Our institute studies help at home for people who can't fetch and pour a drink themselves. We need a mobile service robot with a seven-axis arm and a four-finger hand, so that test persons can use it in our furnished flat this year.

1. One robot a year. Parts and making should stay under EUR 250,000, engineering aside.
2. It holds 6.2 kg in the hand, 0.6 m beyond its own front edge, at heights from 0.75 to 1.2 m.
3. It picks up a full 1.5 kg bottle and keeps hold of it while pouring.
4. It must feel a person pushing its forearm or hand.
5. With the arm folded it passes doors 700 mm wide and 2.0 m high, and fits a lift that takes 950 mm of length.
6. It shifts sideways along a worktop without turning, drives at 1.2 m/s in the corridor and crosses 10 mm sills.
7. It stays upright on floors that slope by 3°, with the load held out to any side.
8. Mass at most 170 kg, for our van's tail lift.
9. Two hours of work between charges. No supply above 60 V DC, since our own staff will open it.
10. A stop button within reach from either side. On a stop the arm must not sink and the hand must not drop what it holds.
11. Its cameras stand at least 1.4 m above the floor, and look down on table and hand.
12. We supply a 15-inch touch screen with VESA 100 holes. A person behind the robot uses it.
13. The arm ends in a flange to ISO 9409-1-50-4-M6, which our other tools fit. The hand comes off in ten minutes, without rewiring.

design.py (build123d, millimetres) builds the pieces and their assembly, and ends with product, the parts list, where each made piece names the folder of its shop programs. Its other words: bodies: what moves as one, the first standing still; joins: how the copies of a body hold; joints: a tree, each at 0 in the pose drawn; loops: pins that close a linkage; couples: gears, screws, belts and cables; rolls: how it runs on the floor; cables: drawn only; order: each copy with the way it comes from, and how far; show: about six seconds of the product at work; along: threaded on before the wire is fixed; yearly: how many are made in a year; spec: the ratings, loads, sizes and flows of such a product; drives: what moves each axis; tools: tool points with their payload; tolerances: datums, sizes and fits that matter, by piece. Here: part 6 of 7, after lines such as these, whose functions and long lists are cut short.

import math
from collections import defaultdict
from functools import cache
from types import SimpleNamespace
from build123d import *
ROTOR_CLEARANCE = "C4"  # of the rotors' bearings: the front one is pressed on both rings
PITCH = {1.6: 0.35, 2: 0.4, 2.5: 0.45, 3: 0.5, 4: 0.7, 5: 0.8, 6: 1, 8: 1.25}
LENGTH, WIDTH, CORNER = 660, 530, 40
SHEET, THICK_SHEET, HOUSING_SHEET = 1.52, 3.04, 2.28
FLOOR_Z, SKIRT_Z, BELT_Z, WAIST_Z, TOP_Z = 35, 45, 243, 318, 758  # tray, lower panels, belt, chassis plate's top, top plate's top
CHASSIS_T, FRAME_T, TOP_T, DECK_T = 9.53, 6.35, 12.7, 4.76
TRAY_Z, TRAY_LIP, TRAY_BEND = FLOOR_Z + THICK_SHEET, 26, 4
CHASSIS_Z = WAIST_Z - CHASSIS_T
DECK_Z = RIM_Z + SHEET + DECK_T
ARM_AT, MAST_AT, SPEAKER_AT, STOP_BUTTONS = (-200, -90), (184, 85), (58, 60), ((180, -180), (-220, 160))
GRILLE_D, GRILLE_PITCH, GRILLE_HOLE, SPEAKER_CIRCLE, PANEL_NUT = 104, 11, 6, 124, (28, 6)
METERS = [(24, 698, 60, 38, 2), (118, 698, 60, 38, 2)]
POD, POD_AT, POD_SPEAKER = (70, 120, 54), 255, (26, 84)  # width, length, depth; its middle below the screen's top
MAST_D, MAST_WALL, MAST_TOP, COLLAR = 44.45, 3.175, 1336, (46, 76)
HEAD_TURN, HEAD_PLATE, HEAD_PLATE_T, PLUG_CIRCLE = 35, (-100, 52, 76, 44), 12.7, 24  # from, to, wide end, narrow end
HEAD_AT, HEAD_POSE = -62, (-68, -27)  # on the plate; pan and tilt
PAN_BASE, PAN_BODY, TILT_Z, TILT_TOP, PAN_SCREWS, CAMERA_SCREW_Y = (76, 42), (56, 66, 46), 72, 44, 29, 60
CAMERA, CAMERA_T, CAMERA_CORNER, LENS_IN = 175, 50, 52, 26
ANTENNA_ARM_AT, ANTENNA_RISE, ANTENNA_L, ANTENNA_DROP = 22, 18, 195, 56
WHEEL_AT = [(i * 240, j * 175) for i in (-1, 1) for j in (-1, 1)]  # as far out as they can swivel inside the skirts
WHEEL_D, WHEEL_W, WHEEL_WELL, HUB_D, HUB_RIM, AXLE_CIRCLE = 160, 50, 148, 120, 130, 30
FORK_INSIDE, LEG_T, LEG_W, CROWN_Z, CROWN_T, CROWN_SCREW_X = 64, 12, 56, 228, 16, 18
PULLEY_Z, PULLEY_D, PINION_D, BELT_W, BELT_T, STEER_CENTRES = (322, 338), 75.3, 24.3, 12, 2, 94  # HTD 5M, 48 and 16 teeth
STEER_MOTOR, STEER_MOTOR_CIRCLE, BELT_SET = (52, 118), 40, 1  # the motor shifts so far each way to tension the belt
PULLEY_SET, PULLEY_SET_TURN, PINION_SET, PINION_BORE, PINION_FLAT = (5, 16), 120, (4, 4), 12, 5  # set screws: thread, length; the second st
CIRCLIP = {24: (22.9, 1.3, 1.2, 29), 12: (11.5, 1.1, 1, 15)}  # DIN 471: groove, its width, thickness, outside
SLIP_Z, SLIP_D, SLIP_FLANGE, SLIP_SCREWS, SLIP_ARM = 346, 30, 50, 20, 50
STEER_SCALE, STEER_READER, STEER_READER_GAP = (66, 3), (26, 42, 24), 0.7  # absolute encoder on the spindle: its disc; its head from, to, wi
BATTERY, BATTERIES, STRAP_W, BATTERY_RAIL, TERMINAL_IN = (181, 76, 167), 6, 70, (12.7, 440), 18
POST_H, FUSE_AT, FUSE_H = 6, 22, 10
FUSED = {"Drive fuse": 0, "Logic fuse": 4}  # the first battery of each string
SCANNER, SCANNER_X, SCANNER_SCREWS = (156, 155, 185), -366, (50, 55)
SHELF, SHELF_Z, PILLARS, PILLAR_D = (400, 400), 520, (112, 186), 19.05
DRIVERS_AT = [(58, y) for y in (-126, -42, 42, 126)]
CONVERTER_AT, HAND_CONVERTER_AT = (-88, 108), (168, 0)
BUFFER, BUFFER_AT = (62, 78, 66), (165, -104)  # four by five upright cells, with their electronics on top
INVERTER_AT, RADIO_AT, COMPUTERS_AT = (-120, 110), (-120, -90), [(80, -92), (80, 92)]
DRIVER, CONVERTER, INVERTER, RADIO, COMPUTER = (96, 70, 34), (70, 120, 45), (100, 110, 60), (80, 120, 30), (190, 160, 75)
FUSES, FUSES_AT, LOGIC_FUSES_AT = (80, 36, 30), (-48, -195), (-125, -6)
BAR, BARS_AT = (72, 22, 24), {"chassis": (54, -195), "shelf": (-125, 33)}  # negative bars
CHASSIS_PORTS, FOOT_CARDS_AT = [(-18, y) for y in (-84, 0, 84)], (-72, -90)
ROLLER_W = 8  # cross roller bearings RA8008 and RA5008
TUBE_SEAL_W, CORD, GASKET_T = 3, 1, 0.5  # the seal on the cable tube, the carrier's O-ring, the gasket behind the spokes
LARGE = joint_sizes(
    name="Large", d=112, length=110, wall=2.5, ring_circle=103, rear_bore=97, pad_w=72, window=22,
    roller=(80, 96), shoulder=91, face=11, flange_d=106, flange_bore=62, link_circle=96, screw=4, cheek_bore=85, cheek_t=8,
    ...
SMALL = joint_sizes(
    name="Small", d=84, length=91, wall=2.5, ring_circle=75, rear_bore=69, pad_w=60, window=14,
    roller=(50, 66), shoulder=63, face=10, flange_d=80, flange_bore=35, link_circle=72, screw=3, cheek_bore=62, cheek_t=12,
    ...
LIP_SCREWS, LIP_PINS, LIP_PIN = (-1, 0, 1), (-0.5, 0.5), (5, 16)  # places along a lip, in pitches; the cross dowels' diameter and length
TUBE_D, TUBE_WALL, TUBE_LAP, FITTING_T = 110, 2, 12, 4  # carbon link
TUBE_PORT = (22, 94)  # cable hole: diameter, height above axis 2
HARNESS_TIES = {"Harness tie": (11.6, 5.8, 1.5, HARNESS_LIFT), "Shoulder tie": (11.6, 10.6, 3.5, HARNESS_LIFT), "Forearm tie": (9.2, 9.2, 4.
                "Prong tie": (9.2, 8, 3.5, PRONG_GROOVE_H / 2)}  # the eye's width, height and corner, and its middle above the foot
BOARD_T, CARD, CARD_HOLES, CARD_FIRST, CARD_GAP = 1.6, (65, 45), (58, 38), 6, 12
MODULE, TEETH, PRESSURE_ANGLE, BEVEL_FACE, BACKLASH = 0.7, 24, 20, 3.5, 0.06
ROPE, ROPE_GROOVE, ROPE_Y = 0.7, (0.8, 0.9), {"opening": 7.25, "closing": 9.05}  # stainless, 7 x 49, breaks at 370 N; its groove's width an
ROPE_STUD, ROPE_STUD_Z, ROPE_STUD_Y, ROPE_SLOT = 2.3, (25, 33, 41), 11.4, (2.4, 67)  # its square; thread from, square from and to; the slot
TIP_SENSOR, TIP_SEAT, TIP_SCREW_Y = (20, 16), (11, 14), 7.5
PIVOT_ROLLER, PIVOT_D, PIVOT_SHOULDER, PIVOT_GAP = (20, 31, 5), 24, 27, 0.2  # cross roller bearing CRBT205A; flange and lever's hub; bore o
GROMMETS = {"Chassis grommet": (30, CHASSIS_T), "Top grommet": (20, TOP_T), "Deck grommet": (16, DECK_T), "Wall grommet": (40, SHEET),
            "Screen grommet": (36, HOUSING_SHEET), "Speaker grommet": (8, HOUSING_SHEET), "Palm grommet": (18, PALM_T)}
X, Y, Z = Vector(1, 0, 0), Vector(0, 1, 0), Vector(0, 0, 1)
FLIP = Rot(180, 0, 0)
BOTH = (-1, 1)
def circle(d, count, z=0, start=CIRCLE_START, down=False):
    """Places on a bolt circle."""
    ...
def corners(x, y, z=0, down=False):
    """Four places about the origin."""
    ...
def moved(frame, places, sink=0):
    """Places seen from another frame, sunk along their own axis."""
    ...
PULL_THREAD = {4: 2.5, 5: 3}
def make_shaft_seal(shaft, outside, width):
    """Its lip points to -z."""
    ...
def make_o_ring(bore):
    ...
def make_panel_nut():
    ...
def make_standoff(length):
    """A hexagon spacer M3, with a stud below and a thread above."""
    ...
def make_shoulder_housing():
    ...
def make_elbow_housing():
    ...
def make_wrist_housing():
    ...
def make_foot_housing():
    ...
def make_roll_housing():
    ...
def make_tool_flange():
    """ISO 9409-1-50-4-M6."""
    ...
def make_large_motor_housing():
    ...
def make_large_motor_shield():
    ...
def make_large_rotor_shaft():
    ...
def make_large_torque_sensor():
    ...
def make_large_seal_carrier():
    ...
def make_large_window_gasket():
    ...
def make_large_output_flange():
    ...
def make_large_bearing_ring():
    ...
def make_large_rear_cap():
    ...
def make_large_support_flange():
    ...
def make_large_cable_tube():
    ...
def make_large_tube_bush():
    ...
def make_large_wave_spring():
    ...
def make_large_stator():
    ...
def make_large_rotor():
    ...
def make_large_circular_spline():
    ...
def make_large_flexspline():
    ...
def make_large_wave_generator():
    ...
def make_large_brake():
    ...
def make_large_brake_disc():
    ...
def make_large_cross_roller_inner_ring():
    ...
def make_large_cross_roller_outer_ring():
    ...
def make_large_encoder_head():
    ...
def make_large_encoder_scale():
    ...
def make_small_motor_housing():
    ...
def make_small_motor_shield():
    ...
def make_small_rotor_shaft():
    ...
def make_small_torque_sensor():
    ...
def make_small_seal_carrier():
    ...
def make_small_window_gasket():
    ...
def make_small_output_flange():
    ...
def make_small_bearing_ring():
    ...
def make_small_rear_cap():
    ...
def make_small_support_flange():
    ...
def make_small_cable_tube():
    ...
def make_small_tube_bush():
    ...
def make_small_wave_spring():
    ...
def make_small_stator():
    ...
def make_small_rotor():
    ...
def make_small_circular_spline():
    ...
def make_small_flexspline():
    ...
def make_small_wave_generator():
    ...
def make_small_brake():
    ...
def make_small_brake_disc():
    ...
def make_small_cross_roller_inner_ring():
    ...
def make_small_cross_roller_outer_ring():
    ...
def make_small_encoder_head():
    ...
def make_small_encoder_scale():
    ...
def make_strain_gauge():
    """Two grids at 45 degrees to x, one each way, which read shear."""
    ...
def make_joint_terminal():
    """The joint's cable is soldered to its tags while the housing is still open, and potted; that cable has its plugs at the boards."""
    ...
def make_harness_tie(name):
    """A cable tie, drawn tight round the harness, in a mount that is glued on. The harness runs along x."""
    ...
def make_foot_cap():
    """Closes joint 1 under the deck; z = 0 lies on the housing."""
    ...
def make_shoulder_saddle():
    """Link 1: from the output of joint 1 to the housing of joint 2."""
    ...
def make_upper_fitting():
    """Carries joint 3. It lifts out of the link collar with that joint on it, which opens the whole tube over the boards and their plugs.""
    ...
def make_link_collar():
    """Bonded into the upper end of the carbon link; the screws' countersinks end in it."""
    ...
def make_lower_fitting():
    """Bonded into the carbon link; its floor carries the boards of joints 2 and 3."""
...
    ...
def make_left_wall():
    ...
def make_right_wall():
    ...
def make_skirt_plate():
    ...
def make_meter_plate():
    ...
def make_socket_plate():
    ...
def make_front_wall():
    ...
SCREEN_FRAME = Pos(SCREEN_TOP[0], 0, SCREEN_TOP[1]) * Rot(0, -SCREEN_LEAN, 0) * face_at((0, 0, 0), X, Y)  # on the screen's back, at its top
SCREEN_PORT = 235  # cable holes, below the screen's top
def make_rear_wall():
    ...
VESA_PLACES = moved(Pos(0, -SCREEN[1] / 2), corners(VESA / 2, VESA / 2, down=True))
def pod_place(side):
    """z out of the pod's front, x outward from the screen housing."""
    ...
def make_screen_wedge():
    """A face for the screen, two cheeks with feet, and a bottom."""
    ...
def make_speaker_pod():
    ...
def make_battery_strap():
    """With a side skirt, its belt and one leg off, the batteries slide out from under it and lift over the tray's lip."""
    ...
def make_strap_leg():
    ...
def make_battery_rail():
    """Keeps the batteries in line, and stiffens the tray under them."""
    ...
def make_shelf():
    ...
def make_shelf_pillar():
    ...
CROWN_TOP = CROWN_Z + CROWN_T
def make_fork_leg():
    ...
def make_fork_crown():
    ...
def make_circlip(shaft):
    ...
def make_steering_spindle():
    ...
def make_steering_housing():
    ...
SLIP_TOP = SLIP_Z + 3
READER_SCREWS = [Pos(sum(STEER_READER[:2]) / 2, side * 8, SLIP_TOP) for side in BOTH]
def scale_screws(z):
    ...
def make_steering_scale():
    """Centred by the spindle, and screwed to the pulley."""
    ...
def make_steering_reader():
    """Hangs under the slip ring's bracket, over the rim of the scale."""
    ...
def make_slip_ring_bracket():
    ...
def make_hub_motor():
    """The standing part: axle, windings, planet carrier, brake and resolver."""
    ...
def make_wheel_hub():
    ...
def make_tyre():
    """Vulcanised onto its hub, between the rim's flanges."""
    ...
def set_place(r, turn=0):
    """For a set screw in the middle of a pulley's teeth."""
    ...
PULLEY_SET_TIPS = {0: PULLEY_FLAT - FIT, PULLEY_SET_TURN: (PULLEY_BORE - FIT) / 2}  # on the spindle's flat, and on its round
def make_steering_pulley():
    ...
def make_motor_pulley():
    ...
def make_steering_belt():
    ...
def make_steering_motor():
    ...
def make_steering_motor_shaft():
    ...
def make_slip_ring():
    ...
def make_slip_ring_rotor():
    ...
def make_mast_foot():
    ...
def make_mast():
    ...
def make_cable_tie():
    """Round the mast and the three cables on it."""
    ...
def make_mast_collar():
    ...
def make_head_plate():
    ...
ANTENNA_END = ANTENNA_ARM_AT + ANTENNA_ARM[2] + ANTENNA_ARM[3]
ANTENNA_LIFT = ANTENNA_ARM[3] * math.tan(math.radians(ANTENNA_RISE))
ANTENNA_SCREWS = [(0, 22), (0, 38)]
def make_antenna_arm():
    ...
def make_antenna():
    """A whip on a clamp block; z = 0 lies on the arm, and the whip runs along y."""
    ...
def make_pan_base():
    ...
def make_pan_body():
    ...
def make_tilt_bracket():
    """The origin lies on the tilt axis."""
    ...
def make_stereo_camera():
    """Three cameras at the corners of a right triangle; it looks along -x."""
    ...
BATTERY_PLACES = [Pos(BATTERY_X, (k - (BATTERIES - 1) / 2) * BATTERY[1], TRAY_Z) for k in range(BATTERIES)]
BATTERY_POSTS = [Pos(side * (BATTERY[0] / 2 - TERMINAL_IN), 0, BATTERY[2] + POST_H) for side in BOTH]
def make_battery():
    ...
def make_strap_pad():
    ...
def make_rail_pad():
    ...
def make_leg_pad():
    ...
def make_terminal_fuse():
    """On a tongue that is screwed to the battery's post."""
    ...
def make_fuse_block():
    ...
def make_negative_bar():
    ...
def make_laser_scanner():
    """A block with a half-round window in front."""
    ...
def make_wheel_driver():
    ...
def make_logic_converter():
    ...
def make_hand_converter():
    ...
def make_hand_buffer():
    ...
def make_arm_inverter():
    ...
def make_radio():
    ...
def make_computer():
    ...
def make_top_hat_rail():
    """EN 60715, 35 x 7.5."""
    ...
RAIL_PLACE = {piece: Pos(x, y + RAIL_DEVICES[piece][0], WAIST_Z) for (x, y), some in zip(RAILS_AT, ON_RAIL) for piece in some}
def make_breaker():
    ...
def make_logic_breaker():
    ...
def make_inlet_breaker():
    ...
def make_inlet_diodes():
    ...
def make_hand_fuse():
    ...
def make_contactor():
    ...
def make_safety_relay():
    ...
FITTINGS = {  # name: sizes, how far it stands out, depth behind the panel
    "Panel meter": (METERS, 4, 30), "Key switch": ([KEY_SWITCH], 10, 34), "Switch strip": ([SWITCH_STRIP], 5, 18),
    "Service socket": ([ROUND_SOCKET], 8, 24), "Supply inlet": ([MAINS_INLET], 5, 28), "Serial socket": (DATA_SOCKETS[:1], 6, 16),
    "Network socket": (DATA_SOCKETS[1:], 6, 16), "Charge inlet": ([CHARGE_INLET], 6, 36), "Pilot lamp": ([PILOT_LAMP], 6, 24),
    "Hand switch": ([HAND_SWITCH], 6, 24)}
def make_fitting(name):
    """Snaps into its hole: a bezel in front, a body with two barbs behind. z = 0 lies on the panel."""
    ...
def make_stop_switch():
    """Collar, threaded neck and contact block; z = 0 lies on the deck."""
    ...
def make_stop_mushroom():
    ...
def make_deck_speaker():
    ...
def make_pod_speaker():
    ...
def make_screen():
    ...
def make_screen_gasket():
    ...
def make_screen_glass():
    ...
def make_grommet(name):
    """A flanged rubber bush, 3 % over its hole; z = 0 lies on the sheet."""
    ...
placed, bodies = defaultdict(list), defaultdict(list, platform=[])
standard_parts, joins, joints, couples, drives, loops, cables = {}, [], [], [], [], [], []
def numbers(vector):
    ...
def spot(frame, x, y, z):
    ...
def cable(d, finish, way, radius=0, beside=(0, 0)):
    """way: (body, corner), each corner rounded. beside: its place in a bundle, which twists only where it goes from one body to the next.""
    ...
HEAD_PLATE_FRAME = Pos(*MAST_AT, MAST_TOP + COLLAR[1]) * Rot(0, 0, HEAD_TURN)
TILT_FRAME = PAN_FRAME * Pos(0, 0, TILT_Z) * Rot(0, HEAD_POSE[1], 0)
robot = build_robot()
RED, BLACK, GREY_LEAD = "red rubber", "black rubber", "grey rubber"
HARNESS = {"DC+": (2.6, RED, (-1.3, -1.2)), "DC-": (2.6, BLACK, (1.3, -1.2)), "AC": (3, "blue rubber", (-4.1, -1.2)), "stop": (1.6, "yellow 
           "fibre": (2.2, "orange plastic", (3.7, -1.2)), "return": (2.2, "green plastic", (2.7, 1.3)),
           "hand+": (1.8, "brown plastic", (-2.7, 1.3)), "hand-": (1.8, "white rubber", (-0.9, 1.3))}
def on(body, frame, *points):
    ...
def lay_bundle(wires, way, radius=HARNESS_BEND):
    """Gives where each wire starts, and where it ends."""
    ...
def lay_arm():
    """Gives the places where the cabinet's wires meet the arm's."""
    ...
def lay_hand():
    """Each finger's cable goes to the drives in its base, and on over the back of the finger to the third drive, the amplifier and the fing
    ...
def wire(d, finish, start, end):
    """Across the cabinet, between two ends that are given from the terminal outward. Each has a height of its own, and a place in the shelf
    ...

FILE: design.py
def lay_platform(arm):
    post = lambda k, side: tuple((BATTERY_PLACES[k] * BATTERY_POSTS[side > 0]).position)
    low = TRAY_Z + BATTERY[2] + 46
    rail = lambda piece, side, y=0: [spot(RAIL_PLACE[piece], side * 32, y, 48)]
    top_of = lambda size, at, z, x=0, y=0: [(at[0] + x, at[1] + y, z + size[2])]
    port = lambda k, x=0, y=0, z=CHASSIS_Z - 20: [(CHASSIS_PORTS[k][0] + x, CHASSIS_PORTS[k][1] + y, height) for height in (z, WAIST_Z + 30)]
    shelf = SHELF_Z + THICK_SHEET
    computer = lambda k, x, y=0: top_of(COMPUTER, COMPUTERS_AT[k], shelf, x * COMPUTER[0] / 13, y)
    converter = lambda y: top_of(CONVERTER, CONVERTER_AT, WAIST_Z, CONVERTER[0] / 12, y)
    inverter = lambda y: top_of(INVERTER, INVERTER_AT, shelf, INVERTER[0] / 16, y)
    fuse = lambda way: top_of(FUSES, FUSES_AT, WAIST_Z, 10 * way)
    logic_fuse = lambda way: top_of(FUSES, LOGIC_FUSES_AT, shelf, 10 * way)
    free = {level: [top_of(BAR, BARS_AT[level], z, 9 * k, 5 * side) for k in range(-3, 4) for side in BOTH] for level, z in (("chassis", WAIST_Z), ("shelf", shelf))}
    radio = lambda y: top_of(RADIO, RADIO_AT, shelf, -20, y)
    hand = lambda y: top_of(CONVERTER, HAND_CONVERTER_AT, WAIST_Z, CONVERTER[0] / 12, y)
    buffer = lambda x, y: top_of(BUFFER, BUFFER_AT, WAIST_Z, x, y)

    def to_arm(name, start):
        wire(*HARNESS[name][:2], start, [arm[name]])

    def negative(d, start):
        """To the next free terminal of the bar on its side of the shelf."""
        wire(d, BLACK, start, free["shelf" if Vector(start[0]).Z > SHELF_Z else "chassis"].pop(0))

    def fitting(piece, x=0, k=0):
        (at_x, z, *_), depth = FITTINGS[piece][0][k], FITTINGS[piece][2]
        return [(at_x + x, depth - WIDTH / 2 - SHEET * (piece not in ("Charge inlet", "Pilot lamp", "Hand switch")) + more, z) for more in (0, 50)]

    # Batteries, breakers and contactor
    for k, side in (0, 1), (1, -1), (2, 1), (4, 1):
        a, b = post(k, side), post(k + 1, side)
        cable(7, BLACK, [("platform", point) for point in (a, (*a[:2], low - 6), (*b[:2], low - 6), b)])
    for k, d, finish, hole, end in ((0, 7, "red rubber", port(0), rail("Breaker", -1, -9)), (3, 7, BLACK, port(1, 0, 7), rail("Breaker", -1, 9)),
                                    (4, 5, "red rubber", port(2, 0, -5), rail("Logic breaker", -1, -4)), (5, 5, BLACK, port(2, 0, 5), rail("Logic breaker", -1, 4))):
        start = Vector(post(k, -1)) + Vector(-FUSE_AT, 0, FUSE_H) * (k in FUSED.values())
        wire(d, finish, [start, start + Z * 18, *hole], end)
    wire(7, RED, rail("Breaker", 1, -9), rail("Contactor", -1, -17))
    wire(7, RED, rail("Contactor", 1, -17), fuse(-3))
    negative(7, rail("Breaker", 1, 9))
    negative(5, rail("Logic breaker", 1, 5))
    wire(5, BLACK, free["shelf"].pop(), free["chassis"].pop())
    to_arm("DC+", fuse(-2))
    to_arm("DC-", free["chassis"].pop())

    # The hand is fed ahead of the contactor, so that it keeps its grip through a stop
    wire(5, RED, rail("Contactor", -1, -8), rail("Hand fuse", 1, 9))
    wire(4, RED, rail("Hand fuse", -1, 9), hand(-45))
    negative(4, hand(-30))
    to_arm("hand+", buffer(-22, 20))
    to_arm("hand-", buffer(-22, 0))

    # Each inlet passes its own pole of the inlet breaker and a blocking diode, so its contacts are dead
    for y, inlet, string in ((-18, fitting("Charge inlet", 8), rail("Breaker", 1, -15)), (0, fitting("Supply inlet", -6), rail("Breaker", 1, -3)),
                             (18, fitting("Charge inlet", -8), rail("Logic breaker", 1, -6))):
        wire(4, RED, inlet, rail("Inlet diodes", -1, y))
        wire(4, RED, rail("Inlet diodes", 1, y), rail("Inlet breaker", 1, y))
        wire(4, RED, rail("Inlet breaker", -1, y), string)
    for mouth, inside in fitting("Charge inlet"), fitting("Supply inlet", 6):
        negative(5, [mouth, (inside[0], 36 - PILLARS[1], inside[2])])

    # 24 V: each way of the fuse block has its switch, and each load its return
    wire(5, RED, rail("Logic breaker", 1, -1), fitting("Key switch", -4))
    wire(5, RED, fitting("Key switch", 4), logic_fuse(-3))
    meters = lambda x: [fitting("Panel meter", x, k) for k in range(len(METERS))]
    branches = [(4, [converter(-50)], [converter(-38)]),  # 2 A, the logic converter's remote input; the return also serves its 48 V side
                (4, [inverter(-40)], [inverter(-25)]),  # 10 A
                (2.5, [rail("Safety relay", -1, 0)], [computer(1, 5.5, -28)]),  # 3 A, pan-tilt unit
                (2.5, [computer(1, -2.5, -8)], [computer(1, -2.5, 8)]),  # 2 A, scanner
                (2.5, [rail("Safety relay", -1, -6), hand(-10)], [rail("Safety relay", -1, -9), rail("Contactor", 1, 20)]),  # 2 A, stop circuit and the hand converter's remote input
                (2.5, [fitting("Pilot lamp", -3), *meters(-8)], [fitting("Pilot lamp", 3), *meters(8)])]  # 1 A
    for way, (d, loads, returns) in enumerate(branches, -2):
        wire(d, RED, logic_fuse(way), fitting("Switch strip", 36 * way - 24))
        for load in loads:
            wire(d, RED, fitting("Switch strip", 36 * way - 18), load)
        for start in returns:
            negative(d, start)
    wire(2.5, RED, rail("Safety relay", 1, 9), computer(1, 5.5, -20))

    # 12 V, in cables of two cores, and the stop circuit
    for y, end in (0, computer(0, -5.5, -60)), (20, computer(1, -5.5, 60)), (40, radio(30)), (-20, computer(0, 0.5)):
        wire(4, GREY_LEAD, converter(y), end)
    to_arm("AC", inverter(30))
    buttons = [[(x + dx, y, DECK_Z - 48)] for x, y in STOP_BUTTONS for dx in (-4, 4)]
    for start, end in (rail("Safety relay", 1, -6), buttons[0]), (buttons[1], buttons[2]), (buttons[3], rail("Safety relay", 1, 0)), (rail("Safety relay", -1, 6), rail("Contactor", 1, 14)):
        wire(3, "yellow rubber", start, end)
    to_arm("stop", rail("Safety relay", 1, 4))
    stops = [rail("Safety relay", -1, 9)] + [top_of(DRIVER, at, WAIST_Z, -2 * DRIVER[0] / 7) for at in DRIVERS_AT]
    for start, end in zip(stops, stops[1:]):
        wire(3, "yellow rubber", start, end)
    to_arm("fibre", computer(0, -3.5, -8))
    to_arm("return", computer(0, -3.5, 8))

    # Wheel modules
    for k, (at, driver_at) in enumerate(zip(WHEEL_AT, (DRIVERS_AT[n] for n in (1, 2, 0, 3))), 1):
        driver = lambda x, y=0: top_of(DRIVER, driver_at, WAIST_Z, x * DRIVER[0] / 7, y)
        motor = spot(module_place(at), STEER_CENTRES, 0, CHASSIS_Z - 36)
        inward = -math.copysign(1, at[0])
        wire(4.5, RED, fuse(k - 2), driver(-1, -10))
        negative(4.5, driver(-1, 10))
        wire(6, BLACK, driver(0, -20), [(*at, SLIP_Z + 34)])
        reader = [spot(slip_bracket_place(at), sum(STEER_READER[:2]) / 2, y, SLIP_Z) for y in (STEER_READER[2] / 2, SLIP_FLANGE)]
        wire(3, GREY_LEAD, driver(0, 20), reader + [reader[-1] + Z * 30])
        wire(4, BLACK, driver(1, 20), [motor + X * inward * more for more in (STEER_MOTOR[0] / 2, 70)] + port(1, -inward * 7, -6 + 6 * (at[1] > 0), motor.Z))
        outside = FORK_INSIDE / 2 + LEG_T + 8
        lay_bundle({"phases": (4.5, BLACK, (-1.7, 0)), "signals": (3.2, GREY_LEAD, (2.2, 0))},  # 3 x 1.5 mm2; resolver and brake
                   on(f"fork {k}", Pos(*at), (0, 0, SLIP_Z - 12), (0, 0, CROWN_TOP - 8), (0, outside, CROWN_TOP - 8), (0, outside, WHEEL_D / 2), (0, FORK_INSIDE / 2 + 4, WHEEL_D / 2)), 14)
    chain = [computer(1, -4.5)] + [top_of(DRIVER, at, WAIST_Z, 2 * DRIVER[0] / 7) for at in DRIVERS_AT]
    for start, end in zip(chain, chain[1:]):
        wire(3, GREY_LEAD, start, end)

    # Scanner, screen, speakers and sockets
    scanner = SCANNER_X + SCANNER[0] / 2
    wire(5, GREY_LEAD, [(scanner, 0, 200), (-150, 0, 200), (-110, -4, low + 30), *port(1, 0, -7, low + 30)], computer(1, -2.5))
    wire(6, BLACK, [spot(SCREEN_FRAME, 0, -SCREEN_PORT, z) for z in (0, -130)], computer(0, 0.5))
    for side in BOTH:
        pod = SCREEN_FRAME * pod_place(side)
        wire(2.5, BLACK, [spot(pod, POD[0] / 2 + 2, 0, -22), spot(pod, POD[0] / 2 - 8, 0, -26), spot(pod, -20, 0, -26), spot(SCREEN_FRAME, side * 10, -SCREEN_PORT, -27),
                          spot(SCREEN_FRAME, side * 10, -SCREEN_PORT, -130)], computer(0, 2.5, side * 10))
    wire(2.5, BLACK, [(*SPEAKER_AT, DECK_Z - DECK_T - 40)], computer(1, 3.5))
    wire(4, GREY_LEAD, computer(0, -1.5, 50), computer(1, -1.5, -50))
    wire(4, GREY_LEAD, computer(1, -0.5, -60), radio(0))
    for x, piece in enumerate(("Service socket", "Serial socket", "Network socket")):
        wire(4, GREY_LEAD, fitting(piece), computer(0, x - 4.5, -40))

    # Down the outside of the mast: pan-tilt unit, camera and antenna
    def down_mast(k):
        r, shift = MAST_D / 2 + 5, (k - 1) * 9
        turns = [(20, r + 17, MAST_TOP + 44), (20, r, MAST_TOP), (15, r, 1100), (-15, r + 1, 1020), (-45, r + 2, 950), (-75, r + 10, 890)]
        hole = [(MAST_CABLE_AT[0] + 2.8 * math.cos(k * 2.1), MAST_CABLE_AT[1] + 2.8 * math.sin(k * 2.1), z) for z in (DECK_Z + 30, TOP_Z - 30)]
        return [spot(Pos(*MAST_AT) * Rot(0, 0, turn + shift), radius, 0, z) for turn, radius, z in turns] + hole

    plate, base_x = HEAD_PLATE_FRAME * Pos(0, 0, HEAD_PLATE_T), HEAD_AT + PAN_BASE[0] / 2
    wire(4, BLACK, [spot(plate, *point) for point in ((base_x, -14, 14), (base_x + 22, -16, 12), (22, -38, 4))] + down_mast(0), computer(1, 5.5, -20))
    wire(4, BLACK, on("head tilt", TILT_FRAME, (CAMERA_T / 2 - 1.5, 20, TILT_TOP + 24), (CAMERA_T / 2 + 26, 24, TILT_TOP + 14))
         + [spot(plate, *point) for point in ((base_x + 34, -52, 84), (base_x + 20, -34, 40), (base_x + 30, -26, 12), (28, -37, 2))] + down_mast(1), computer(1, 4.5, 20))
    whip = ANTENNA_END + 8, ANTENNA_LIFT - ANTENNA_DROP + 6
    wire(3, BLACK, [spot(plate, *point) for point in ((whip[0] - 7, 0, whip[1]), (whip[0] - 40, -2, whip[1] + 2), (56, -8, -HEAD_PLATE_T - 4))] + down_mast(2), radio(-30))
    left = HEAD_AT - PAN_BASE[0] / 2
    loop = [(left + 3, 0, 78), (left - 30, 0, 86), (left - 78, 0, 84), (left - 78, 0, 14), (left, 0, 14)]
    cable(4, "light grey rubber", on("head pan", plate, loop[0]) + on("platform", plate, *loop[1:]), 34)

    # The computers' converter is fed ahead of the contactor, too. The buffer lies between the hand's converter and the arm, and has its switch in the left wall
    wire(4, RED, rail("Hand fuse", -1, -9), converter(-56))
    for way, finish in (3, RED), (-1, BLACK):
        x = way * CONVERTER[0] / 12
        wire(4, finish, top_of(CONVERTER, HAND_CONVERTER_AT, WAIST_Z, x, 30), buffer(x, 30))
    wire(3, GREY_LEAD, fitting("Hand switch"), buffer(20, -30))


lay_platform(lay_arm())
lay_hand()


# ================================================================ what each piece is
def made(name, material, finish):
    return {name: {"folder": name.lower().replace(" ", "_"), "material": material, "finish": finish}}


def bought(name, what, finish, grams, material="aluminium", threads=()):
    return {name: {"bought": what, "finish": finish, "grams": grams, "material": material, **({"threads": list(threads)} if threads else {})}}


def thread(place, m, depth, male=False, pitch=None):
    return {"male": male, "d": m, "pitch": pitch or PITCH[m], "from": numbers(place.position), "to": numbers((place * Pos(0, 0, -depth)).position)}


def tapped_at(places, m, depth):
    return [thread(place, m, depth) for place in places]


HARD, PLATE, BENT, PROFILE, STEEL, STAINLESS = "aluminium 7075-T6", "aluminium 6061-T6", "aluminium 5052-H32", "aluminium 6063-T6", "steel C45", "stainless steel 303"
BRIGHT, DARK, SLATE, BRONZE, SATIN = "aluminium", "#2b2420 anodised aluminium", "#3e4048 anodised aluminium", "#86694a anodised aluminium", "#a39070 anodised aluminium"
TEAL, GREY = "#2f6468 plastic", "#605b52 paint"
MADE = {
    (HARD, DARK): ["Foot housing", "Elbow housing", "Wrist housing", "Roll housing", "Shoulder saddle", "Forearm fork", "Forearm adapter", "Wrist adapter", "Large bearing ring",
                   "Large rear cap", "Small rear cap", "Foot cap", "Lower fitting", "Upper fitting", "Link collar", "Tool flange", "Small output flange"],
    (HARD, SLATE): ["Shoulder housing"],
    (HARD, BRIGHT): [*(f"{size} {part}" for size in ("Large", "Small") for part in ("motor housing", "motor shield", "rotor shaft", "torque sensor", "seal carrier", "support flange")),
                     "Flange adapter", "Large output flange", "Small bearing ring", "Ring bracket", "Elbow fork", "Finger base", "Finger yoke", "Proximal link", "Thumb carrier", "Palm lever", "Ring lever"],
    (HARD, "#2f6468 anodised aluminium"): ["Middle link", "Distal link"],
    (HARD, "#7a221a anodised aluminium"): ["Wrist coupling"],
    (PLATE, BRIGHT): ["Box plate", "Chassis plate", "Cabinet frame", "Top plate", "Arm support", "Foot trim", "Rim block", "Shelf pillar", "Fork leg", "Fork crown",
                      "Steering housing", "Mast foot", "Mast", "Mast collar", "Head plate", "Antenna arm", "Battery rail"],
    (PLATE, DARK): ["Palm plate", "Palm wall", "Knuckle plate"],
    (PLATE, "#ecdcc0 paint"): ["Deck"],
    (PROFILE, "#70604c anodised aluminium"): ["Lower post"],
    (PROFILE, "#8e8878 anodised aluminium"): ["Front post", "Left rear post", "Right rear post"],
    (BENT, BRONZE): ["Left wall", "Right wall", "Front wall", "Socket plate"],
    (BENT, "#9a7848 anodised aluminium"): ["Deck rim"],
    (BENT, SATIN): ["Side belt", "End belt", "Meter plate"],
    (BENT, "#bcae94 anodised aluminium"): ["Side skirt", "Front skirt", "Rear skirt", "Rear wall", "Screen wedge"],
    (BENT, BRIGHT): ["Side backing", "End backing", "Shelf", "Battery strap", "Strap leg", "Slip ring bracket"],
    (BENT, "#ece4e0 paint"): ["Type plate"],
    (BENT, "#c4b8a0 paint"): ["Skirt plate"],
    (BENT, "black paint"): ["Floor tray"],
    (STEEL, "blackened steel"): ["Steering spindle"],
    (STAINLESS, "stainless steel"): ["Finger cross", "Ring pivot", "Thumb shaft"],
    ("stainless steel 304", "stainless steel"): ["Palm rod"],
    ("brass C360", "brass"): ["Wire pulley", "End pulley"],
    ("acetal (POM)", "white plastic"): ["Large tube bush", "Small tube bush"],
    ("ABS", GREY): ["Upper arm cover", "Elbow cap"],
    ("ABS", "#453e38 paint"): ["Shoulder cover"],
    ("ABS", "#261d17 paint"): ["Elbow duct", "Elbow box", "Prong shoe"],
    ("ABS", "#503c24 paint"): ["Wrist cap"],
    ("ABS", "#b0aca4 paint"): ["Speaker pod"],
    ("PETG", "#b0aca4 paint"): ["Palm pad"],
    ("resin", TEAL): ["Proximal shell", "Middle shell", "Fingertip"],
    ("FR4", "green"): ["Power converter", "Joint processor", "Supply board", "Torque amplifier", "Finger board"]}
pieces = dict(standard_parts)
for (material, finish), names in MADE.items():
    for name in names:
        pieces |= made(name, material, finish)

# Large motor, 0.085 N m/A: 1.27 N m at the converter's lasting 15 A and 1.7 at its peak of 20 A, times 160 at 70 to 75 %; at 187 degrees a second its back EMF is 44 V.
# Small motor, 0.12 N m/A: 0.43 N m at 3.6 A and 0.72 at 6 A, times 100 at 75 %; its back EMF is 39 V.
# The gears' figures are the average and repeated peak limits of cup sets of this length.
for s, motor, gear_grams, ring_grams in ((LARGE, ("68x21, 1.3 N m, 48 V winding of 0.085 N m/A", 305, 80), (185, 85, 110), 55),
                                         (SMALL, ("48x14, 0.43 N m, 48 V winding of 0.12 N m/A", 100, 32), (35, 32, 35), 40)):
    winding = f"frameless brushless motor {motor[0]}, with two Hall sensors"
    gear = f"strain wave gear set, standard cup, {s.gear}, light wave generator, boss ground as a pilot and reamed for dowels"
    brake = f"spring-applied brake 24 V, {1.2 if s is LARGE else 0.6} N m"
    roller = f"sealed cross roller bearing RA{s.roller[0]}08, {s.roller[0]} x {s.roller[1]} x {ROLLER_W}"
    ball = f"sealed ball bearing {s.ball} 2RS {ROTOR_CLEARANCE}, {s.journal} x {s.ball_d} x {s.ball_w}"
    pieces |= bought(f"{s.name} stator", winding, "copper", motor[1], "steel") | bought(f"{s.name} rotor", winding, "steel", motor[2], "steel")
    for part, grams, material in zip(("circular spline", "flexspline", "wave generator"), gear_grams, ("steel" if s is LARGE else "aluminium", "steel", "aluminium")):
        pieces |= bought(f"{s.name} {part}", gear, material, grams, material)
    pieces |= bought(f"{s.name} brake", brake, "blackened steel", 140, "steel") | bought(f"{s.name} brake disc", brake, "brown plastic", 15)
    for part in "inner", "outer":
        pieces |= bought(f"{s.name} cross roller {part} ring", roller, "steel", ring_grams, "steel")
        pieces[f"Bearing {s.ball} {part} ring"] = {"bought": ball, "finish": "steel", "material": "steel"}
    pieces |= bought(f"{s.name} wave spring", f"wave spring washer for a {s.ball_d} mm bearing, 0.2 thick, 1.5 free, {s.waves} waves", "blackened steel", 0.4, "spring steel")
    pieces |= bought(f"{s.name} output seal", "rotary shaft seal {} x {} x {}, NBR".format(*s.seal), "black rubber", round(s.track / 9), "rubber")
    pieces |= bought(f"{s.name} tube seal", f"rotary shaft seal {s.tube[0]} x {s.stub_d} x {TUBE_SEAL_W}, FKM", "black rubber", 1, "rubber")
    pieces |= bought(f"{s.name} window gasket", f"flat ring of NBR sheet {s.cup_room - 0.4:g} x {s.boss_d + 0.2:g} x {GASKET_T}", "black rubber", 1 if s is LARGE else 0.6, "rubber")
    pieces |= bought(f"{s.name} cable tube", "ground stainless precision tube {} x {}, cut to length, one end chamfered and polished".format(*s.tube), "stainless steel", 19 if s is LARGE else 11, "stainless steel 304")
    pieces |= bought(f"{s.name} encoder head", f"absolute ring encoder, stator {s.shoulder:g}, 0.01 degree", "green plastic", 14 if s is LARGE else 7, "FR4")
    pieces |= bought(f"{s.name} encoder scale", f"absolute ring encoder, rotor {s.shoulder - 2:g}", "black plastic", 5 if s is LARGE else 4, "FR4")

# 24 mN m at 1 A and 9600 rpm, times 160 at 63 %, give 2.4 N m and 360 degrees a second
FINGER_SET = "brushless servo set 24 V 1 A, 24 mN m, with toothed belt 1.6:1, strain wave gear 100:1, Hall sensors and potentiometer"
MITRE_GEAR = f"mitre gear, module {MODULE}, {TEETH} teeth, hardened, bored and drilled to order"
ROPE_SET = f"end fitting, swaged by the rope maker on stainless rope {ROPE}, 7 x 49"
# The hub motor's 200 W give 13 N m at the wheel's 143 rpm; its brake is weaker on purpose, so that a stop doesn't tip the robot
HUB_MOTOR = f"hub gear motor 48 V 200 W, planetary, with resolver, a spring brake of 4 N m at the wheel, and a vulcanised solid tyre {WHEEL_D} x {WHEEL_W}"
SLIP_RING = "capsule slip ring, three ways of 20 A and nine of 2 A"
STEER_ENCODER = "absolute hollow-shaft encoder, 14 bit, scale and read head"
WRIST_CONNECTOR = "docking connector 26 mm, two contacts of 20 A and four of 2 A"
STEERING_MOTOR = "planetary gear motor 48 V 60 W, 3 N m, with encoder"
PAN_TILT, STOP_BUTTON, MONITOR = "pan-tilt unit 24 V, stepper and worm drives with encoders", "emergency stop button 22 mm, two break contacts", "15 inch touch screen 12 V 25 W, VESA 100"
for piece in [
        bought("Carbon link", f"carbon fibre tube {TUBE_D} x {TUBE_WALL}, cut to length and drilled", "#48423c plastic", 100, "carbon fibre"),
        *(bought(f"Spacer M3x{h}", f"hexagon spacer M3 x {h}, stud and thread", "aluminium", 0.2 + h / 20, threads=[thread(Pos(), 3, 6, True), thread(Pos(0, 0, h), 3, 5)]) for h in (CARD_FIRST, CARD_GAP)),
        bought("Strain gauge", "foil shear gauge, two grids of 350 ohm at 45 degrees", "amber plastic", 0.01, "PET"),
        bought("Finger gauge", "foil strain gauge 1000 ohm", "amber plastic", 0.001, "PET"),
        bought("Finger amplifier", "potted bridge amplifier, three channels, 3.3 V, RS-485", "black plastic", 0.6, "FR4"),
        bought("Joint terminal", "solder terminal strip, three tags of 20 A and ten for signals", "black plastic", 1.5, "FR4"),
        *(bought(name, "cable tie 100 x 2.5 in a mount for gluing", "black plastic", 0.4, "PA6") for name in HARNESS_TIES),
        bought("Link grommet", f"rubber grommet for a {TUBE_PORT[0]} mm hole in a wall of {TUBE_WALL}", "black rubber", 1, "rubber"),
        bought("Wrist socket", WRIST_CONNECTOR, "black plastic", 7, "PA6"), bought("Wrist plug", WRIST_CONNECTOR, "black plastic", 6, "PA6"),
        *(bought(f"Pull dowel {d}x{length}", f"hardened dowel with a pulling thread M{PULL_THREAD[d]}, DIN 7979 D, {d} m6 x {length}", "steel", round(d * d * length / 200, 1), "steel") for d, length in ((5, 12), (4, 16), LIP_PIN)),
        bought("Finger drive", FINGER_SET, "#4a4038 paint", 52), bought("Finger drive output", FINGER_SET, "steel", 6, "steel"),
        bought("Input bevel", MITRE_GEAR, "steel", 4, "steel"), bought("Cross bevel", MITRE_GEAR, "steel", 4.6, "steel", tapped_at(BEVEL_HOLES, 1.6, 3.5)),
        bought("Fingertip sensor", "six-axis force-torque sensor 20 x 16", "aluminium", 7, threads=tapped_at(moved(Pos(), TIP_SCREWS, TIP_SEAT[1] - TIP_SEAT[0]), 2, 5)),
        bought("Rope sleeve", ROPE_SET, "stainless steel", 0.04, "stainless steel 304"),
        bought("Rope stud", ROPE_SET, "stainless steel", 0.5, "stainless steel 304", [thread(Pos(0, 0, ROPE_STUD_Z[1]), 2, ROPE_STUD_Z[1] - ROPE_STUD_Z[0], True)]),
        *(bought(f"Pivot roller {part} ring", "cross roller bearing CRBT205A, {} x {} x {}".format(*PIVOT_ROLLER), "steel", 7.5, "steel") for part in ("inner", "outer")),
        bought("Shoulder screw", "shoulder screw 4 x 3.2, M3", "steel", 1.3, "steel", [thread(Pos(), 3, 5, True)]),
        bought("Hub motor", HUB_MOTOR, "steel", 2000, "steel", tapped_at(circle(AXLE_CIRCLE, 4, FORK_INSIDE / 2, 45) + circle(AXLE_CIRCLE, 4, -FORK_INSIDE / 2, 45, down=True), 5, 10)),
        bought("Wheel hub", HUB_MOTOR, "aluminium", 1000), bought("Tyre", HUB_MOTOR, "black rubber", 500, "rubber"),
        bought("Steering motor", STEERING_MOTOR, "black paint", 950, "steel", tapped_at(circle(STEER_MOTOR_CIRCLE, 4, CHASSIS_Z, 0), 4, 9)),
        bought("Steering motor shaft", STEERING_MOTOR, "steel", 45, "steel"),
        bought("Steering pulley", "toothed pulley HTD 5M, 48 teeth, bored and tapped to order", "aluminium", 180,
               threads=[thread(set_place(PULLEY_D / 2, turn), PULLEY_SET[0], PULLEY_D / 2 - tip) for turn, tip in PULLEY_SET_TIPS.items()] + tapped_at(scale_screws(PULLEY_Z[1]), 3, 7)),
        bought("Motor pulley", "toothed pulley HTD 5M, 16 teeth, bored and tapped to order", "aluminium", 18, threads=[thread(set_place(PINION_D / 2), PINION_SET[0], PINION_D / 2 - PINION_FLAT)]),
        *(bought(f"Circlip {shaft}", f"circlip DIN 471 {shaft} x {t}", "blackened steel", round(shaft ** 2 / 320, 1), "spring steel") for shaft, (_, _, t, _) in CIRCLIP.items()),
        bought("Steering belt", "toothed belt HTD 355-5M-12", "black rubber", 15, "rubber"),
        bought("Steering scale", STEER_ENCODER, "black plastic", 18, "FR4"),
        bought("Steering reader", STEER_ENCODER, "black plastic", 6, "PA6", tapped_at(READER_SCREWS, 3, 5.5)),
        bought("Slip ring", SLIP_RING, "black plastic", 55, "ABS", tapped_at([Pos(0, side * SLIP_SCREWS, SLIP_TOP) for side in BOTH], 3, 3)),
        bought("Slip ring rotor", SLIP_RING, "brass", 12, "brass"),
        bought("Battery", "sealed lead battery 12 V 22 Ah", "dark grey plastic", 6500, "ABS", tapped_at(BATTERY_POSTS, 5, 8)),
        bought("Strap pad", "self-adhesive foam rubber strip 60 x 6", "black foam", 20, "foam"),
        bought("Rail pad", "self-adhesive foam rubber strip 12 x 6", "black foam", 4, "foam"), bought("Leg pad", "self-adhesive foam rubber strip 60 x 10", "black foam", 10, "foam"),
        bought("Fuse block", "blade fuse block 58 V, four ways of 20 A and one of 30 A", "black plastic", 140, "PA6"),
        bought("Logic fuse block", "blade fuse block 32 V, six ways: 2, 10, 3, 2, 2 and 1 A", "black plastic", 140, "PA6"),
        bought("Negative bar", "bus bar 100 A with fourteen screw terminals, on an insulating base", "brass", 90, "brass"),
        bought("Hand fuse", "two-pole fuse holder for the rail, bridged at its feed, with two DC fuses 10 x 38 of 10 A", "light grey plastic", 120, "PA6"),
        bought("Hand buffer", "buffer module 24 V, passes 15 A, with charger, switch input and a nickel-metal hydride pack of 20 cells, 2 Ah, 10 A", "black plastic", 900, "ABS"),
        bought("Hand switch", "snap-in rocker switch 24 V 1 A", "black plastic", 10, "PA6"),
        bought("Drive fuse", "battery terminal fuse 58 V 60 A", "black plastic", 35, "copper"), bought("Logic fuse", "battery terminal fuse 58 V 30 A", "black plastic", 35, "copper"),
        bought("Laser scanner", "laser scanner 180 degrees, 24 V 20 W", "#2a5c9a paint", 4500, threads=tapped_at(corners(*SCANNER_SCREWS, down=True), 6, 12)),
        bought("Wheel driver", "two-axis servo driver 48 V, 15 A and 5 A, with quick-stop input", "black paint", 300), bought("Logic converter", "DC/DC converter 48 V to 12 V, 150 W, with remote on input", "aluminium", 450),
        bought("Hand converter", "isolated DC/DC converter 48 V to 24 V, 15 A, current limited, with remote on input", "aluminium", 500),
        bought("Inlet breaker", "three-pole DC circuit breaker 16 A", "light grey plastic", 350, "PA6"),
        bought("Inlet diodes", "blocking diode module for the rail, three ways of 100 V and 20 A", "aluminium", 280),
        bought("Arm inverter", "isolated inverter 24 V to 24 V AC, square wave of 20 kHz, 150 W", "aluminium", 700), bought("Radio", "wireless LAN bridge 12 V 5 W", "light grey plastic", 250, "ABS"),
        bought("Computer", "fanless industrial computer 12 V 45 W, with fibre ring card", "dark grey paint", 2400),
        bought("Top hat rail", "top-hat rail EN 60715 35 x 7.5", "zinc steel", 65, "steel"), bought("Breaker", "two-pole DC circuit breaker 50 A", "light grey plastic", 250, "PA6"),
        bought("Logic breaker", "two-pole DC circuit breaker 20 A", "light grey plastic", 130, "PA6"),
        bought("Contactor", "single-pole DC contactor 48 V 63 A, coil 24 V", "dark grey plastic", 420, "PA6"), bought("Safety relay", "two-channel safety relay 24 V, three instant contacts and one delayed by 1.5 s", "yellow plastic", 180, "PA6"),
        bought("Stop switch", STOP_BUTTON, "chrome", 45, "zinc", [thread(Pos(), 22, 16, True, 1.5)]), bought("Stop mushroom", STOP_BUTTON, "#a01418 plastic", 15, "PA6"),
        bought("Panel nut", "panel nut for a 22 mm button", "zinc steel", 12, "zinc", [thread(Pos(0, 0, PANEL_NUT[1]), 22, PANEL_NUT[1], pitch=1.5)]),
        bought("Cable tie", "cable tie 200 x 4.8", "black plastic", 1.2, "PA6"),
        bought("Deck speaker", "loudspeaker 100 mm, 8 ohm 10 W", "light grey paint", 300, "steel", tapped_at(circle(SPEAKER_CIRCLE, 4, start=45), 4, 5)),
        bought("Pod speaker", "oval loudspeaker 84 x 26 with grille, 8 ohm 2 W", "black plastic", 40, "ABS"),
        bought("Screen", MONITOR, "#94887a plastic", 2900, "ABS", tapped_at(VESA_PLACES, 4, 10)), bought("Screen glass", MONITOR, "#2c1a0c paint", 400, "glass"),
        bought("Screen gasket", MONITOR, "black rubber", 8, "rubber"),
        *(bought(name, f"flanged rubber bush for a {hole} mm hole", "black rubber", round(hole * t / 150 + 0.5, 1), "rubber") for name, (hole, t) in GROMMETS.items()),
        bought("Pan base", PAN_TILT, "#2a221c paint", 600, threads=tapped_at(corners(PAN_SCREWS, PAN_SCREWS, down=True), 4, 10)),
        bought("Pan body", PAN_TILT, "#2a221c paint", 600), bought("Tilt bracket", PAN_TILT, "#2a221c paint", 150),
        bought("Stereo camera", "three-camera stereo head, IEEE 1394", "#1c1610 paint", 500, threads=tapped_at([Pos(0, side * CAMERA_SCREW_Y) * FLIP for side in BOTH], 4, 9)),
        bought("Antenna", "whip antenna 2.4 GHz with clamp block", "black plastic", 40, "ABS", tapped_at(at_points(ANTENNA_SCREWS, 0), 4, 8)),
        bought("Panel meter", "snap-in panel meter, volts and amperes", "#1c140e plastic", 45, "ABS"), bought("Key switch", "snap-in key switch 24 V 20 A", "chrome", 40, "PA6"),
        bought("Switch strip", "snap-in strip of twelve supply switches", "#1c140e plastic", 70, "PA6"), bought("Service socket", "snap-in round socket, five poles", "black plastic", 15, "PA6"),
        bought("Supply inlet", "snap-in inlet for a bench supply, 48 V", "black plastic", 30, "PA6"), bought("Serial socket", "snap-in D-sub socket, 25 poles", "steel", 20, "PA6"),
        bought("Network socket", "snap-in network socket strip", "black plastic", 20, "PA6"), bought("Charge inlet", "snap-in charge inlet with cap, four poles, 16 A", "#5a5088 plastic", 80, "PA6"),
        bought("Pilot lamp", "snap-in pilot lamp 24 V", "white plastic", 8, "PA6")]:
    pieces |= piece
for name in "Circlip 24", "Circlip 12", "Large wave spring", "Small wave spring":
    pieces[name]["flexible"] = True

if __name__ == "__main__":
    assembly = Compound(children=[
        *[place * make_floor_tray() for place in placed["Floor tray"]],  # Floor tray
        *[place * make_lower_post() for place in placed["Lower post"]],  # Lower post
        *[place * make_laser_scanner() for place in placed["Laser scanner"]],  # Laser scanner
        *[place * make_battery_rail() for place in placed["Battery rail"]],  # Battery rail
        *[place * make_battery() for place in placed["Battery"]],  # Battery
        *[place * make_strap_pad() for place in placed["Strap pad"]],  # Strap pad
        *[place * make_rail_pad() for place in placed["Rail pad"]],  # Rail pad
        *[place * make_leg_pad() for place in placed["Leg pad"]],  # Leg pad
        *[place * make_battery_strap() for place in placed["Battery strap"]],  # Battery strap
        *[place * make_strap_leg() for place in placed["Strap leg"]],  # Strap leg
        *[place * make_terminal_fuse() for place in placed["Drive fuse"]],  # Drive fuse
        *[place * make_terminal_fuse() for place in placed["Logic fuse"]],  # Logic fuse
        *[place * make_chassis_plate() for place in placed["Chassis plate"]],  # Chassis plate
        *[place * make_grommet("Chassis grommet") for place in placed["Chassis grommet"]],  # Chassis grommet
        *[place * make_hub_motor() for place in placed["Hub motor"]],  # Hub motor
        *[place * make_wheel_hub() for place in placed["Wheel hub"]],  # Wheel hub
        *[place * make_tyre() for place in placed["Tyre"]],  # Tyre
        *[place * make_fork_leg() for place in placed["Fork leg"]],  # Fork leg
        *[place * make_fork_crown() for place in placed["Fork crown"]],  # Fork crown
        *[place * make_steering_spindle() for place in placed["Steering spindle"]],  # Steering spindle
        *[place * make_steering_housing() for place in placed["Steering housing"]],  # Steering housing
        *[place * make_steering_motor() for place in placed["Steering motor"]],  # Steering motor
        *[place * make_steering_motor_shaft() for place in placed["Steering motor shaft"]],  # Steering motor shaft
        *[place * make_steering_pulley() for place in placed["Steering pulley"]],  # Steering pulley
        *[place * make_steering_scale() for place in placed["Steering scale"]],  # Steering scale
        *[place * make_steering_reader() for place in placed["Steering reader"]],  # Steering reader
        *[place * make_circlip(24) for place in placed["Circlip 24"]],  # Circlip 24
        *[place * make_motor_pulley() for place in placed["Motor pulley"]],  # Motor pulley
        *[place * make_circlip(12) for place in placed["Circlip 12"]],  # Circlip 12
        *[place * make_steering_belt() for place in placed["Steering belt"]],  # Steering belt
        *[place * make_slip_ring() for place in placed["Slip ring"]],  # Slip ring
        *[place * make_slip_ring_rotor() for place in placed["Slip ring rotor"]],  # Slip ring rotor
        *[place * make_slip_ring_bracket() for place in placed["Slip ring bracket"]],  # Slip ring bracket
        *[place * make_wheel_driver() for place in placed["Wheel driver"]],  # Wheel driver
        *[place * make_logic_converter() for place in placed["Logic converter"]],  # Logic converter
        *[place * make_hand_converter() for place in placed["Hand converter"]],  # Hand converter
        *[place * make_hand_buffer() for place in placed["Hand buffer"]],  # Hand buffer
        *[place * make_fuse_block() for place in placed["Fuse block"]],  # Fuse block
        *[place * make_fuse_block() for place in placed["Logic fuse block"]],  # Logic fuse block
        *[place * make_negative_bar() for place in placed["Negative bar"]],  # Negative bar
        *[place * make_hand_fuse() for place in placed["Hand fuse"]],  # Hand fuse
        *[place * make_top_hat_rail() for place in placed["Top hat rail"]],  # Top hat rail
        *[place * make_breaker() for place in placed["Breaker"]],  # Breaker
        *[place * make_contactor() for place in placed["Contactor"]],  # Contactor
        *[place * make_safety_relay() for place in placed["Safety relay"]],  # Safety relay
        *[place * make_logic_breaker() for place in placed["Logic breaker"]],  # Logic breaker
        *[place * make_inlet_breaker() for place in placed["Inlet breaker"]],  # Inlet breaker
        *[place * make_inlet_diodes() for place in placed["Inlet diodes"]],  # Inlet diodes
        *[place * make_shelf_pillar() for place in placed["Shelf pillar"]],  # Shelf pillar
        *[place * make_shelf() for place in placed["Shelf"]],  # Shelf
        *[place * make_computer() for place in placed["Computer"]],  # Computer
        *[place * make_arm_inverter() for place in placed["Arm inverter"]],  # Arm inverter

        *[place * make_radio() for place in placed["Radio"]],  # Radio
        *[place * make_cabinet_frame() for place in placed["Cabinet frame"]],  # Cabinet frame
        *[place * make_front_post() for place in placed["Front post"]],  # Front post
        *[place * make_left_rear_post() for place in placed["Left rear post"]],  # Left rear post
        *[place * make_right_rear_post() for place in placed["Right rear post"]],  # Right rear post
        *[place * make_top_plate() for place in placed["Top plate"]],  # Top plate
        *[place * make_grommet("Top grommet") for place in placed["Top grommet"]],  # Top grommet
        *[place * make_standoff(6) for place in placed["Spacer M3x6"]],  # Spacer M3x6
        *[place * make_power_converter() for place in placed["Power converter"]],  # Power converter
        *[place * make_standoff(12) for place in placed["Spacer M3x12"]],  # Spacer M3x12
        *[place * make_joint_processor() for place in placed["Joint processor"]],  # Joint processor
        *[place * make_supply_board() for place in placed["Supply board"]],  # Supply board
        *[place * make_left_wall() for place in placed["Left wall"]],  # Left wall
        *[place * make_meter_plate() for place in placed["Meter plate"]],  # Meter plate
        *[place * make_socket_plate() for place in placed["Socket plate"]],  # Socket plate
        *[place * make_fitting("Panel meter") for place in placed["Panel meter"]],  # Panel meter
        *[place * make_fitting("Key switch") for place in placed["Key switch"]],  # Key switch
        *[place * make_fitting("Switch strip") for place in placed["Switch strip"]],  # Switch strip
        *[place * make_fitting("Service socket") for place in placed["Service socket"]],  # Service socket
        *[place * make_fitting("Supply inlet") for place in placed["Supply inlet"]],  # Supply inlet
        *[place * make_fitting("Serial socket") for place in placed["Serial socket"]],  # Serial socket
        *[place * make_fitting("Network socket") for place in placed["Network socket"]],  # Network socket
        *[place * make_fitting("Charge inlet") for place in placed["Charge inlet"]],  # Charge inlet
        *[place * make_fitting("Pilot lamp") for place in placed["Pilot lamp"]],  # Pilot lamp
        *[place * make_fitting("Hand switch") for place in placed["Hand switch"]],  # Hand switch
        *[place * make_right_wall() for place in placed["Right wall"]],  # Right wall
        *[place * make_front_wall() for place in placed["Front wall"]],  # Front wall
        *[place * make_screen_wedge() for place in placed["Screen wedge"]],  # Screen wedge
        *[place * make_grommet("Screen grommet") for place in placed["Screen grommet"]],  # Screen grommet
        *[place * make_grommet("Speaker grommet") for place in placed["Speaker grommet"]],  # Speaker grommet
        *[place * make_screen() for place in placed["Screen"]],  # Screen
        *[place * make_screen_gasket() for place in placed["Screen gasket"]],  # Screen gasket
        *[place * make_screen_glass() for place in placed["Screen glass"]],  # Screen glass
        *[place * make_speaker_pod() for place in placed["Speaker pod"]],  # Speaker pod
        *[place * make_pod_speaker() for place in placed["Pod speaker"]],  # Pod speaker
        *[place * make_rear_wall() for place in placed["Rear wall"]],  # Rear wall
        *[place * make_grommet("Wall grommet") for place in placed["Wall grommet"]],  # Wall grommet
        *[place * make_side_belt() for place in placed["Side belt"]],  # Side belt
        *[place * make_side_backing() for place in placed["Side backing"]],  # Side backing
        *[place * make_side_skirt() for place in placed["Side skirt"]],  # Side skirt
        *[place * make_skirt_plate() for place in placed["Skirt plate"]],  # Skirt plate
        *[place * make_end_belt() for place in placed["End belt"]],  # End belt
        *[place * make_end_backing() for place in placed["End backing"]],  # End backing
        *[place * make_front_skirt() for place in placed["Front skirt"]],  # Front skirt
        *[place * make_rear_skirt() for place in placed["Rear skirt"]],  # Rear skirt
        *[place * make_mast_foot() for place in placed["Mast foot"]],  # Mast foot
        *[place * make_arm_support() for place in placed["Arm support"]],  # Arm support
        *[place * make_rim_block() for place in placed["Rim block"]],  # Rim block
        *[place * make_deck_rim() for place in placed["Deck rim"]],  # Deck rim
        *[place * make_deck() for place in placed["Deck"]],  # Deck
        *[place * make_foot_trim() for place in placed["Foot trim"]],  # Foot trim
        *[place * make_grommet("Deck grommet") for place in placed["Deck grommet"]],  # Deck grommet
        *[place * make_stop_switch() for place in placed["Stop switch"]],  # Stop switch
        *[place * make_stop_mushroom() for place in placed["Stop mushroom"]],  # Stop mushroom
        *[place * make_panel_nut() for place in placed["Panel nut"]],  # Panel nut
        *[place * make_deck_speaker() for place in placed["Deck speaker"]],  # Deck speaker
        *[place * make_pan_base() for place in placed["Pan base"]],  # Pan base
        *[place * make_pan_body() for place in placed["Pan body"]],  # Pan body
        *[place * make_tilt_bracket() for place in placed["Tilt bracket"]],  # Tilt bracket
        *[place * make_stereo_camera() for place in placed["Stereo camera"]],  # Stereo camera
        *[place * make_mast() for place in placed["Mast"]],  # Mast
        *[place * make_cable_tie() for place in placed["Cable tie"]],  # Cable tie
        *[place * make_mast_collar() for place in placed["Mast collar"]],  # Mast collar
        *[place * make_head_plate() for place in placed["Head plate"]],  # Head plate
        *[place * make_antenna_arm() for place in placed["Antenna arm"]],  # Antenna arm
        *[place * make_antenna() for place in placed["Antenna"]],  # Antenna
        *[place * make_small_rotor_shaft() for place in placed["Small rotor shaft"]],  # Small rotor shaft
        *[place * make_small_rotor() for place in placed["Small rotor"]],  # Small rotor
        *[place * make_small_motor_housing() for place in placed["Small motor housing"]],  # Small motor housing
        *[place * make_small_stator() for place in placed["Small stator"]],  # Small stator
        *[place * make_small_wave_spring() for place in placed["Small wave spring"]],  # Small wave spring
        *[place * make_small_motor_shield() for place in placed["Small motor shield"]],  # Small motor shield
        *[place * make_small_brake() for place in placed["Small brake"]],  # Small brake
        *[place * make_small_brake_disc() for place in placed["Small brake disc"]],  # Small brake disc
        *[place * make_small_torque_sensor() for place in placed["Small torque sensor"]],  # Small torque sensor
        *[place * make_small_window_gasket() for place in placed["Small window gasket"]],  # Small window gasket
        *[place * make_small_seal_carrier() for place in placed["Small seal carrier"]],  # Small seal carrier
        *[place * make_shaft_seal(*SMALL.seal) for place in placed["Small output seal"]],  # Small output seal
        *[place * make_shaft_seal(SMALL.tube[0], SMALL.stub_d, TUBE_SEAL_W) for place in placed["Small tube seal"]],  # Small tube seal
        *[place * make_o_ring(SMALL.roller[1] - 2 * CORD) for place in placed["Small O-ring"]],  # Small O-ring
        *[place * make_strain_gauge() for place in placed["Strain gauge"]],  # Strain gauge
        *[place * make_joint_terminal() for place in placed["Joint terminal"]],  # Joint terminal
        *[place * make_harness_tie("Harness tie") for place in placed["Harness tie"]],  # Harness tie
        *[place * make_harness_tie("Shoulder tie") for place in placed["Shoulder tie"]],  # Shoulder tie
        *[place * make_harness_tie("Forearm tie") for place in placed["Forearm tie"]],  # Forearm tie
        *[place * make_harness_tie("Prong tie") for place in placed["Prong tie"]],  # Prong tie
        *[place * make_small_tube_bush() for place in placed["Small tube bush"]],  # Small tube bush
        *[place * make_large_tube_bush() for place in placed["Large tube bush"]],  # Large tube bush
        *[place * make_link_grommet() for place in placed["Link grommet"]],  # Link grommet
        *[place * make_small_encoder_scale() for place in placed["Small encoder scale"]],  # Small encoder scale
        *[place * make_small_flexspline() for place in placed["Small flexspline"]],  # Small flexspline
        *[place * make_small_cable_tube() for place in placed["Small cable tube"]],  # Small cable tube
        *[place * make_torque_amplifier() for place in placed["Torque amplifier"]],  # Torque amplifier
        *[place * make_wrist_housing() for place in placed["Wrist housing"]],  # Wrist housing
        *[place * make_small_circular_spline() for place in placed["Small circular spline"]],  # Small circular spline
        *[place * make_small_wave_generator() for place in placed["Small wave generator"]],  # Small wave generator
        *[place * make_small_encoder_head() for place in placed["Small encoder head"]],  # Small encoder head
        *[place * make_small_cross_roller_inner_ring() for place in placed["Small cross roller inner ring"]],  # Small cross roller inner ring
        *[place * make_small_cross_roller_outer_ring() for place in placed["Small cross roller outer ring"]],  # Small cross roller outer ring
        *[place * make_small_bearing_ring() for place in placed["Small bearing ring"]],  # Small bearing ring
        *[place * make_small_output_flange() for place in placed["Small output flange"]],  # Small output flange
        *[place * make_small_rear_cap() for place in placed["Small rear cap"]],  # Small rear cap
        *[place * make_roll_housing() for place in placed["Roll housing"]],  # Roll housing
        *[place * make_tool_flange() for place in placed["Tool flange"]],  # Tool flange
        *[place * make_wrist_adapter() for place in placed["Wrist adapter"]],  # Wrist adapter
        *[place * make_large_rotor_shaft() for place in placed["Large rotor shaft"]],  # Large rotor shaft
        *[place * make_large_rotor() for place in placed["Large rotor"]],  # Large rotor
        *[place * make_large_motor_housing() for place in placed["Large motor housing"]],  # Large motor housing
        *[place * make_large_stator() for place in placed["Large stator"]],  # Large stator
        *[place * make_large_wave_spring() for place in placed["Large wave spring"]],  # Large wave spring
        *[place * make_large_motor_shield() for place in placed["Large motor shield"]],  # Large motor shield
        *[place * make_large_brake() for place in placed["Large brake"]],  # Large brake
        *[place * make_large_brake_disc() for place in placed["Large brake disc"]],  # Large brake disc
        *[place * make_large_torque_sensor() for place in placed["Large torque sensor"]],  # Large torque sensor
        *[place * make_large_window_gasket() for place in placed["Large window gasket"]],  # Large window gasket
        *[place * make_large_seal_carrier() for place in placed["Large seal carrier"]],  # Large seal carrier
        *[place * make_shaft_seal(*LARGE.seal) for place in placed["Large output seal"]],  # Large output seal
        *[place * make_shaft_seal(LARGE.tube[0], LARGE.stub_d, TUBE_SEAL_W) for place in placed["Large tube seal"]],  # Large tube seal
        *[place * make_o_ring(LARGE.roller[1] - 2 * CORD) for place in placed["Large O-ring"]],  # Large O-ring
        *[place * make_large_encoder_scale() for place in placed["Large encoder scale"]],  # Large encoder scale
        *[place * make_large_flexspline() for place in placed["Large flexspline"]],  # Large flexspline
        *[place * make_large_cable_tube() for place in placed["Large cable tube"]],  # Large cable tube
        *[place * make_elbow_housing() for place in placed["Elbow housing"]],  # Elbow housing
        *[place * make_large_circular_spline() for place in placed["Large circular spline"]],  # Large circular spline
        *[place * make_large_wave_generator() for place in placed["Large wave generator"]],  # Large wave generator
        *[place * make_large_encoder_head() for place in placed["Large encoder head"]],  # Large encoder head
        *[place * make_large_cross_roller_inner_ring() for place in placed["Large cross roller inner ring"]],  # Large cross roller inner ring
        *[place * make_large_cross_roller_outer_ring() for place in placed["Large cross roller outer ring"]],  # Large cross roller outer ring
        *[place * make_large_bearing_ring() for place in placed["Large bearing ring"]],  # Large bearing ring
        *[place * make_large_output_flange() for place in placed["Large output flange"]],  # Large output flange
        *[place * make_large_rear_cap() for place in placed["Large rear cap"]],  # Large rear cap
        *[place * make_forearm_adapter() for place in placed["Forearm adapter"]],  # Forearm adapter
        *[place * make_box_plate() for place in placed["Box plate"]],  # Box plate
        *[place * make_elbow_box() for place in placed["Elbow box"]],  # Elbow box
        *[place * make_ring_bracket() for place in placed["Ring bracket"]],  # Ring bracket
        *[place * make_elbow_fork() for place in placed["Elbow fork"]],  # Elbow fork
        *[place * make_lower_fitting() for place in placed["Lower fitting"]],  # Lower fitting
        *[place * make_carbon_link() for place in placed["Carbon link"]],  # Carbon link
        *[place * make_link_collar() for place in placed["Link collar"]],  # Link collar
        *[place * make_upper_fitting() for place in placed["Upper fitting"]],  # Upper fitting
        *[place * make_shoulder_housing() for place in placed["Shoulder housing"]],  # Shoulder housing
        *[place * make_foot_housing() for place in placed["Foot housing"]],  # Foot housing
        *[place * make_foot_cap() for place in placed["Foot cap"]],  # Foot cap
        *[place * make_shoulder_saddle() for place in placed["Shoulder saddle"]],  # Shoulder saddle
        *[place * make_large_support_flange() for place in placed["Large support flange"]],  # Large support flange
        *[place * make_forearm_fork() for place in placed["Forearm fork"]],  # Forearm fork
        *[place * make_small_support_flange() for place in placed["Small support flange"]],  # Small support flange
        *[place * make_shoulder_cover() for place in placed["Shoulder cover"]],  # Shoulder cover
        *[place * make_upper_arm_cover() for place in placed["Upper arm cover"]],  # Upper arm cover
        *[place * make_elbow_duct() for place in placed["Elbow duct"]],  # Elbow duct
        *[place * make_type_plate() for place in placed["Type plate"]],  # Type plate
        *[place * make_elbow_cap() for place in placed["Elbow cap"]],  # Elbow cap
        *[place * make_prong_shoe() for place in placed["Prong shoe"]],  # Prong shoe
        *[place * make_wrist_cap() for place in placed["Wrist cap"]],  # Wrist cap
        *[place * make_ring_pivot() for place in placed["Ring pivot"]],  # Ring pivot
        *[place * make_distal_link() for place in placed["Distal link"]],  # Distal link
        *[place * make_fingertip_sensor() for place in placed["Fingertip sensor"]],  # Fingertip sensor
        *[place * make_fingertip() for place in placed["Fingertip"]],  # Fingertip
        *[place * make_middle_link() for place in placed["Middle link"]],  # Middle link
        *[place * make_end_pulley() for place in placed["End pulley"]],  # End pulley
        *[place * make_middle_shell() for place in placed["Middle shell"]],  # Middle shell
        *[place * make_proximal_link() for place in placed["Proximal link"]],  # Proximal link
        *[place * make_wire_pulley() for place in placed["Wire pulley"]],  # Wire pulley
        *[place * make_finger_drive() for place in placed["Finger drive"]],  # Finger drive
        *[place * make_finger_drive_output() for place in placed["Finger drive output"]],  # Finger drive output
        *[place * make_proximal_shell() for place in placed["Proximal shell"]],  # Proximal shell
